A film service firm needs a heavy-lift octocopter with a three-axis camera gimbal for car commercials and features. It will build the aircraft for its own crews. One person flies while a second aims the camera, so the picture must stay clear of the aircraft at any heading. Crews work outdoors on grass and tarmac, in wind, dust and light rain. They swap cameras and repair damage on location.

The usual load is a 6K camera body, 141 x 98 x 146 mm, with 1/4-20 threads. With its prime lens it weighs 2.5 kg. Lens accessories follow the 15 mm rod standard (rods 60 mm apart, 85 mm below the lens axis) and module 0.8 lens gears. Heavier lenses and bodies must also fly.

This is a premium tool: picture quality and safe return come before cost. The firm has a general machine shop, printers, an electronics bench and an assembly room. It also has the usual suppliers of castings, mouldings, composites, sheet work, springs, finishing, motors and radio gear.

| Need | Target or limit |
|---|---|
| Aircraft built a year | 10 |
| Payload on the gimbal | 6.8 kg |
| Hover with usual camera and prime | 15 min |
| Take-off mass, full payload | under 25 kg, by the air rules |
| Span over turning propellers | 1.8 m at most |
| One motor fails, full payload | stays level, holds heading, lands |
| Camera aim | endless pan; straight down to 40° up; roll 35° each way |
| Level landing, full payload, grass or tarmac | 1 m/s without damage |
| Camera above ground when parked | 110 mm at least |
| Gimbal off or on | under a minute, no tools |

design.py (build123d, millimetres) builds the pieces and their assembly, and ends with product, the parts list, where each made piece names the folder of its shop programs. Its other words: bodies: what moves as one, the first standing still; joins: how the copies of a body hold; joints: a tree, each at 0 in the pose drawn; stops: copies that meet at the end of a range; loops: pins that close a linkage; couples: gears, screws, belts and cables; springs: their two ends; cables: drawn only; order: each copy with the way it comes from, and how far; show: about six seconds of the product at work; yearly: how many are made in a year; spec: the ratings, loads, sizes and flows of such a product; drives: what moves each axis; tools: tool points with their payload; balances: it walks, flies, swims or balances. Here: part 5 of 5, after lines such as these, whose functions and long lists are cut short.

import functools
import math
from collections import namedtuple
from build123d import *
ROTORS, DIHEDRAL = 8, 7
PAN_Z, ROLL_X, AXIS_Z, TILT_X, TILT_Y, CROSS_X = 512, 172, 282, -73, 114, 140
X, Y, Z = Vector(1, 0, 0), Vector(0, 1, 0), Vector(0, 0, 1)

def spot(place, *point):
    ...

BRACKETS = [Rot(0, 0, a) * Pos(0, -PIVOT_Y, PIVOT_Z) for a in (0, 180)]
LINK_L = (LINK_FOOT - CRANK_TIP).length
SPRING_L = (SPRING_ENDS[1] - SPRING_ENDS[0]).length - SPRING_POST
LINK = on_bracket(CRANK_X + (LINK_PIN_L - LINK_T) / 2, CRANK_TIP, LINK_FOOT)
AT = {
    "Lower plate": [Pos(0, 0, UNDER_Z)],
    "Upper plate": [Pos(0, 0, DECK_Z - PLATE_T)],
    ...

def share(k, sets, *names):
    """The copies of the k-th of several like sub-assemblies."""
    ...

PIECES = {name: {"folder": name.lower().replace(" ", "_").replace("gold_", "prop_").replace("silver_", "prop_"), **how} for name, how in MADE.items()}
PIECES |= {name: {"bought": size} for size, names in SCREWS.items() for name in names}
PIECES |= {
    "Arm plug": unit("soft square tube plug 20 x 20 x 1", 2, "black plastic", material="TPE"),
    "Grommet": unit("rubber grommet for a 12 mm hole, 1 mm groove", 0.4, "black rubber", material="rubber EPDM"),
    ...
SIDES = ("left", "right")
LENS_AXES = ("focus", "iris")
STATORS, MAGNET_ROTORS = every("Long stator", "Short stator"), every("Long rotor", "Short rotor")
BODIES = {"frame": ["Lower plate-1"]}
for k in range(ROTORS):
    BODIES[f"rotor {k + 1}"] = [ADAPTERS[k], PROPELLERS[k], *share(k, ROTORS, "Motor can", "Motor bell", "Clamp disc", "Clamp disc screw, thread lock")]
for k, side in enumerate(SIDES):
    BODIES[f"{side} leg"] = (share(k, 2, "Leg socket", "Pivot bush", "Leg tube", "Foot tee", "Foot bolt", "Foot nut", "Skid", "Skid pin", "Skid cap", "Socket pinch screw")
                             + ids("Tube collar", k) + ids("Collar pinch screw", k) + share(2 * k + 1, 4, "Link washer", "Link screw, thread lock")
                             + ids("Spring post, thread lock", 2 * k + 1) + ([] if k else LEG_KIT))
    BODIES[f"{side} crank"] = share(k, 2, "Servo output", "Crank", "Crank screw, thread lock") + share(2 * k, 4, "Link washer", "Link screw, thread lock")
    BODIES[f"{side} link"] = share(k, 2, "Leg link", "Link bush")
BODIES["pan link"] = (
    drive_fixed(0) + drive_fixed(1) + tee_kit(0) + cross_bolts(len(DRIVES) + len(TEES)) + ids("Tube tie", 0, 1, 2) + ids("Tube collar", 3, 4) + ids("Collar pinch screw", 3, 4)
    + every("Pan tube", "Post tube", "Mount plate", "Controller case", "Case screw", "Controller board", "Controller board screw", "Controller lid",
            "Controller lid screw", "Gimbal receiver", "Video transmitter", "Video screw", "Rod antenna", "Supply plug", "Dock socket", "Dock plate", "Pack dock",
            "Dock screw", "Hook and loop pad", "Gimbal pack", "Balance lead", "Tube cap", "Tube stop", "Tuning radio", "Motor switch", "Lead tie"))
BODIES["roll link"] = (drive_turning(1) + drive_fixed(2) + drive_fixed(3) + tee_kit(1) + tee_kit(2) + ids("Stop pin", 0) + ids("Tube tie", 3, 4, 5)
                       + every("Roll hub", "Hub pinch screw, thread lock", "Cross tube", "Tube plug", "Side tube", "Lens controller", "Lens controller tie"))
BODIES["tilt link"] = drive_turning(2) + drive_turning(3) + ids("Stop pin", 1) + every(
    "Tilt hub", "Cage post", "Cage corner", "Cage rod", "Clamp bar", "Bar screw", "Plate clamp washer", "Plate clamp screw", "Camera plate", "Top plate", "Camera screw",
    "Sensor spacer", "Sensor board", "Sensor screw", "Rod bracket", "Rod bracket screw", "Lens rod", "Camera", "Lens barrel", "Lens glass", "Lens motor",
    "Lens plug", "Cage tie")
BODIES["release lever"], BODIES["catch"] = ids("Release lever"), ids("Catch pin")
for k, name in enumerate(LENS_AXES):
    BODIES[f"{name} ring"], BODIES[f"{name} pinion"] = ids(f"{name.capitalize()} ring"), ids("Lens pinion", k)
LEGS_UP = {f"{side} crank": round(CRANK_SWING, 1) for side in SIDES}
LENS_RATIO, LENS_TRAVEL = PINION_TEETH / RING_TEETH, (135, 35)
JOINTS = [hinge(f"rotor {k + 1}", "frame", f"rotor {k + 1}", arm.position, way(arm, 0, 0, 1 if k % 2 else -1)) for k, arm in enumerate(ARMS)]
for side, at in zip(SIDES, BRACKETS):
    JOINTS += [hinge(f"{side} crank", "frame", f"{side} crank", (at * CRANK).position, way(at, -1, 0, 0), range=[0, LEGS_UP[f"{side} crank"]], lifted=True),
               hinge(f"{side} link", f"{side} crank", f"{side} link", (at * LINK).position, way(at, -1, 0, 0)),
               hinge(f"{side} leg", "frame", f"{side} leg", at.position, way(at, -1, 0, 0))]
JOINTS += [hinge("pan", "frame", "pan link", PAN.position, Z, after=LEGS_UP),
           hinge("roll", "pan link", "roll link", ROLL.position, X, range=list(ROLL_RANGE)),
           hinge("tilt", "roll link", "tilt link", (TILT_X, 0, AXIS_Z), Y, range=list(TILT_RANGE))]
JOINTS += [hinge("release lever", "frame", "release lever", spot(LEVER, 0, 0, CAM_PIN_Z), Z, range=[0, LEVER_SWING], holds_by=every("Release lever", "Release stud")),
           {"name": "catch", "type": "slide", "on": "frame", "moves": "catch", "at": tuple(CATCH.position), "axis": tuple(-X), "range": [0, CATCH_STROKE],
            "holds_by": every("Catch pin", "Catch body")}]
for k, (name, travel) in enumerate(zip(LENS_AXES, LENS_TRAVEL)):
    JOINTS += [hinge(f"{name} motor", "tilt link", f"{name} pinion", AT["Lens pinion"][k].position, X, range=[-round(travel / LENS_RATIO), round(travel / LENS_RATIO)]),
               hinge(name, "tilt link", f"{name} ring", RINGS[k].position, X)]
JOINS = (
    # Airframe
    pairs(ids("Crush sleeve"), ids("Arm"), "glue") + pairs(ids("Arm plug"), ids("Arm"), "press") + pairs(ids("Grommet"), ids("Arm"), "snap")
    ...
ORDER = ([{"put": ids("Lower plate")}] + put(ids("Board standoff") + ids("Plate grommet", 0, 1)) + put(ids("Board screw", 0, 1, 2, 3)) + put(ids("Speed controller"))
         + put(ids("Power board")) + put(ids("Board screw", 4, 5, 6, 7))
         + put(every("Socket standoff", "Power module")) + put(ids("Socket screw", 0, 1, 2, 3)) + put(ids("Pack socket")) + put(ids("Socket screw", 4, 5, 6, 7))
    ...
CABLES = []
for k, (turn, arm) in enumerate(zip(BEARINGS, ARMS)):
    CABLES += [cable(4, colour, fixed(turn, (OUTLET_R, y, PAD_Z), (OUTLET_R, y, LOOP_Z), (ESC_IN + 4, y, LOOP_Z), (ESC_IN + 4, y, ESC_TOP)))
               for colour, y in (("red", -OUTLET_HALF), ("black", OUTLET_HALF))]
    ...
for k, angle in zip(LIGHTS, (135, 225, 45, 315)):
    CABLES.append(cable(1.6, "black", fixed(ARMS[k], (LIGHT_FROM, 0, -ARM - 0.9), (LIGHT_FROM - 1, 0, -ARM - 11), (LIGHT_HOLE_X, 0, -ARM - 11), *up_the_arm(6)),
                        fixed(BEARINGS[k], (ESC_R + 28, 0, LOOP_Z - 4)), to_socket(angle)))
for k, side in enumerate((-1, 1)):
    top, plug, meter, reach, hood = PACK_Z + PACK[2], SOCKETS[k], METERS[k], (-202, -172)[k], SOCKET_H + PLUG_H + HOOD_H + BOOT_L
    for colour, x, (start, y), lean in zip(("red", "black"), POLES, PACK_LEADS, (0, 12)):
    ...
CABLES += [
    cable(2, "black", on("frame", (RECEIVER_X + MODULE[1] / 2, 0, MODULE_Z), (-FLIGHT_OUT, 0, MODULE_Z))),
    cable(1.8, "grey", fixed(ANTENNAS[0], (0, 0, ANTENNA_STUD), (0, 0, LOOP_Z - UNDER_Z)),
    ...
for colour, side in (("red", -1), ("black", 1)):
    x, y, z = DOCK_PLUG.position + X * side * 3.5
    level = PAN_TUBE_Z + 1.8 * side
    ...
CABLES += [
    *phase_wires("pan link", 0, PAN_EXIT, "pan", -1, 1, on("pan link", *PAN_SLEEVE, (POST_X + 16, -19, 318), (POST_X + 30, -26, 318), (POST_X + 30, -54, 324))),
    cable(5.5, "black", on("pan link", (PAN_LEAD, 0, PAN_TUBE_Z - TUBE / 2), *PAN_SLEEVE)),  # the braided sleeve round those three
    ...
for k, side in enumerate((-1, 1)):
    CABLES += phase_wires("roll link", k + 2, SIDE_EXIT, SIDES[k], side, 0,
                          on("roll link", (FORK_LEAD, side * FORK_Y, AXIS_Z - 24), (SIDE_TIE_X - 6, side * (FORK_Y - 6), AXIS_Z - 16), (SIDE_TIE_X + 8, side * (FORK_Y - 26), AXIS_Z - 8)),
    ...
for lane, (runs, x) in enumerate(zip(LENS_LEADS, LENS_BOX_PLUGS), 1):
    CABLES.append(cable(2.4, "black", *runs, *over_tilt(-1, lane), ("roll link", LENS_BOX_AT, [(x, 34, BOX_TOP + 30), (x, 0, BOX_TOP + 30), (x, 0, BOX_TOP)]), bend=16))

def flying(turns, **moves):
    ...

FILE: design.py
product = {
    "name": "Heavy-lift cinema octocopter drone with three-axis camera gimbal",
    "yearly": 10,
    "pieces": PIECES,
    "bodies": BODIES,
    "joins": JOINS,
    "joints": JOINTS,
    "stops": [{"joint": f"{side} crank", "at": 0, "between": share(k, 2, "Crank", "Stop screw, thread lock")} for k, side in enumerate(SIDES)],
    "loops": [{"between": [f"{side} link", f"{side} leg"], "at": tuple(spot(at * LINK, LINK_L, 0, 0)), "axis": tuple(X)} for side, at in zip(SIDES, BRACKETS)],
    "couples": [{"follows": name, "drive": f"{name} motor", "ratio": -LENS_RATIO, "between": BODIES[f"{name} ring"] + BODIES[f"{name} pinion"]} for name in LENS_AXES],
    "springs": [{"copy": f"Leg spring-{k + 1}", "from": ["frame", tuple(spot(AT["Leg spring"][k], 0, 0, 0))],
                 "to": [f"{side} leg", tuple(spot(AT["Leg spring"][k], 0, 0, SPRING_L))]} for k, side in enumerate(SIDES)],
    # A rotor gives 39 N at its rated torque and 54 N at its peak: 1.9 times the weight with the payload, which hovers on 74% of the rated torque
    "drives": [{"joint": f"rotor {k + 1}", "by": share(k, ROTORS, "Motor stator", "Motor can"), "rated": 0.78, "peak": 1.1, "speed": 7900 * 6} for k in range(ROTORS)]
    + [{"joint": f"{side} crank", "by": share(k, 2, "Servo case", "Servo output"), "rated": 4, "peak": 8, "speed": 60} for k, side in enumerate(SIDES)]
    + [{"joint": joint, "by": [STATORS[k], MAGNET_ROTORS[k]], "rated": rated, "peak": peak, "speed": 150}  # the peak is what a bridge's 5 A give
       for k, (joint, rated, peak) in enumerate((("pan", 0.65, 1.1), ("roll", 0.65, 1.1), ("tilt", 0.37, 0.5), ("tilt", 0.37, 0.5)))]
    + [{"joint": f"{name} motor", "by": share(k, 2, "Lens motor", "Lens pinion"), "rated": 0.3, "peak": 0.7, "speed": 540} for k, name in enumerate(LENS_AXES)],
    "tools": [{"on": "Camera-1", "at": (TILT_X, 0, AXIS_Z), "payload_kg": 3.9}],  # the gimbal's 6.8 kg, less the camera and lens that it holds
    "balances": True,
    "cables": CABLES,
    "order": ORDER,
    "show": [{"move": flying(2), "seconds": 0.8, "steady": True},
             {"move": flying(6, **LEGS_UP), "seconds": 1.2, "steady": True},
             {"move": flying(11, **{"pan": 180, "tilt": -70, "focus motor": 300}), "seconds": 1.5, "steady": True},
             {"move": flying(16, **{"pan": 360, "tilt": 25, "roll": 30, "iris motor": 80}), "seconds": 1.5, "steady": True},
             {"move": flying(19, **{"tilt": 0, "roll": 0, "focus motor": 0, "iris motor": 0}), "seconds": 0.8, "steady": True},
             {"move": flying(22, **dict.fromkeys(LEGS_UP, 0)), "seconds": 1.2, "steady": True}],
    "spec": {"grams": 18000, "volts": 22.2, "watts": 2650, "run_hours": 0.25, "use": "aircraft, outdoor", "rpm": 5400},
}
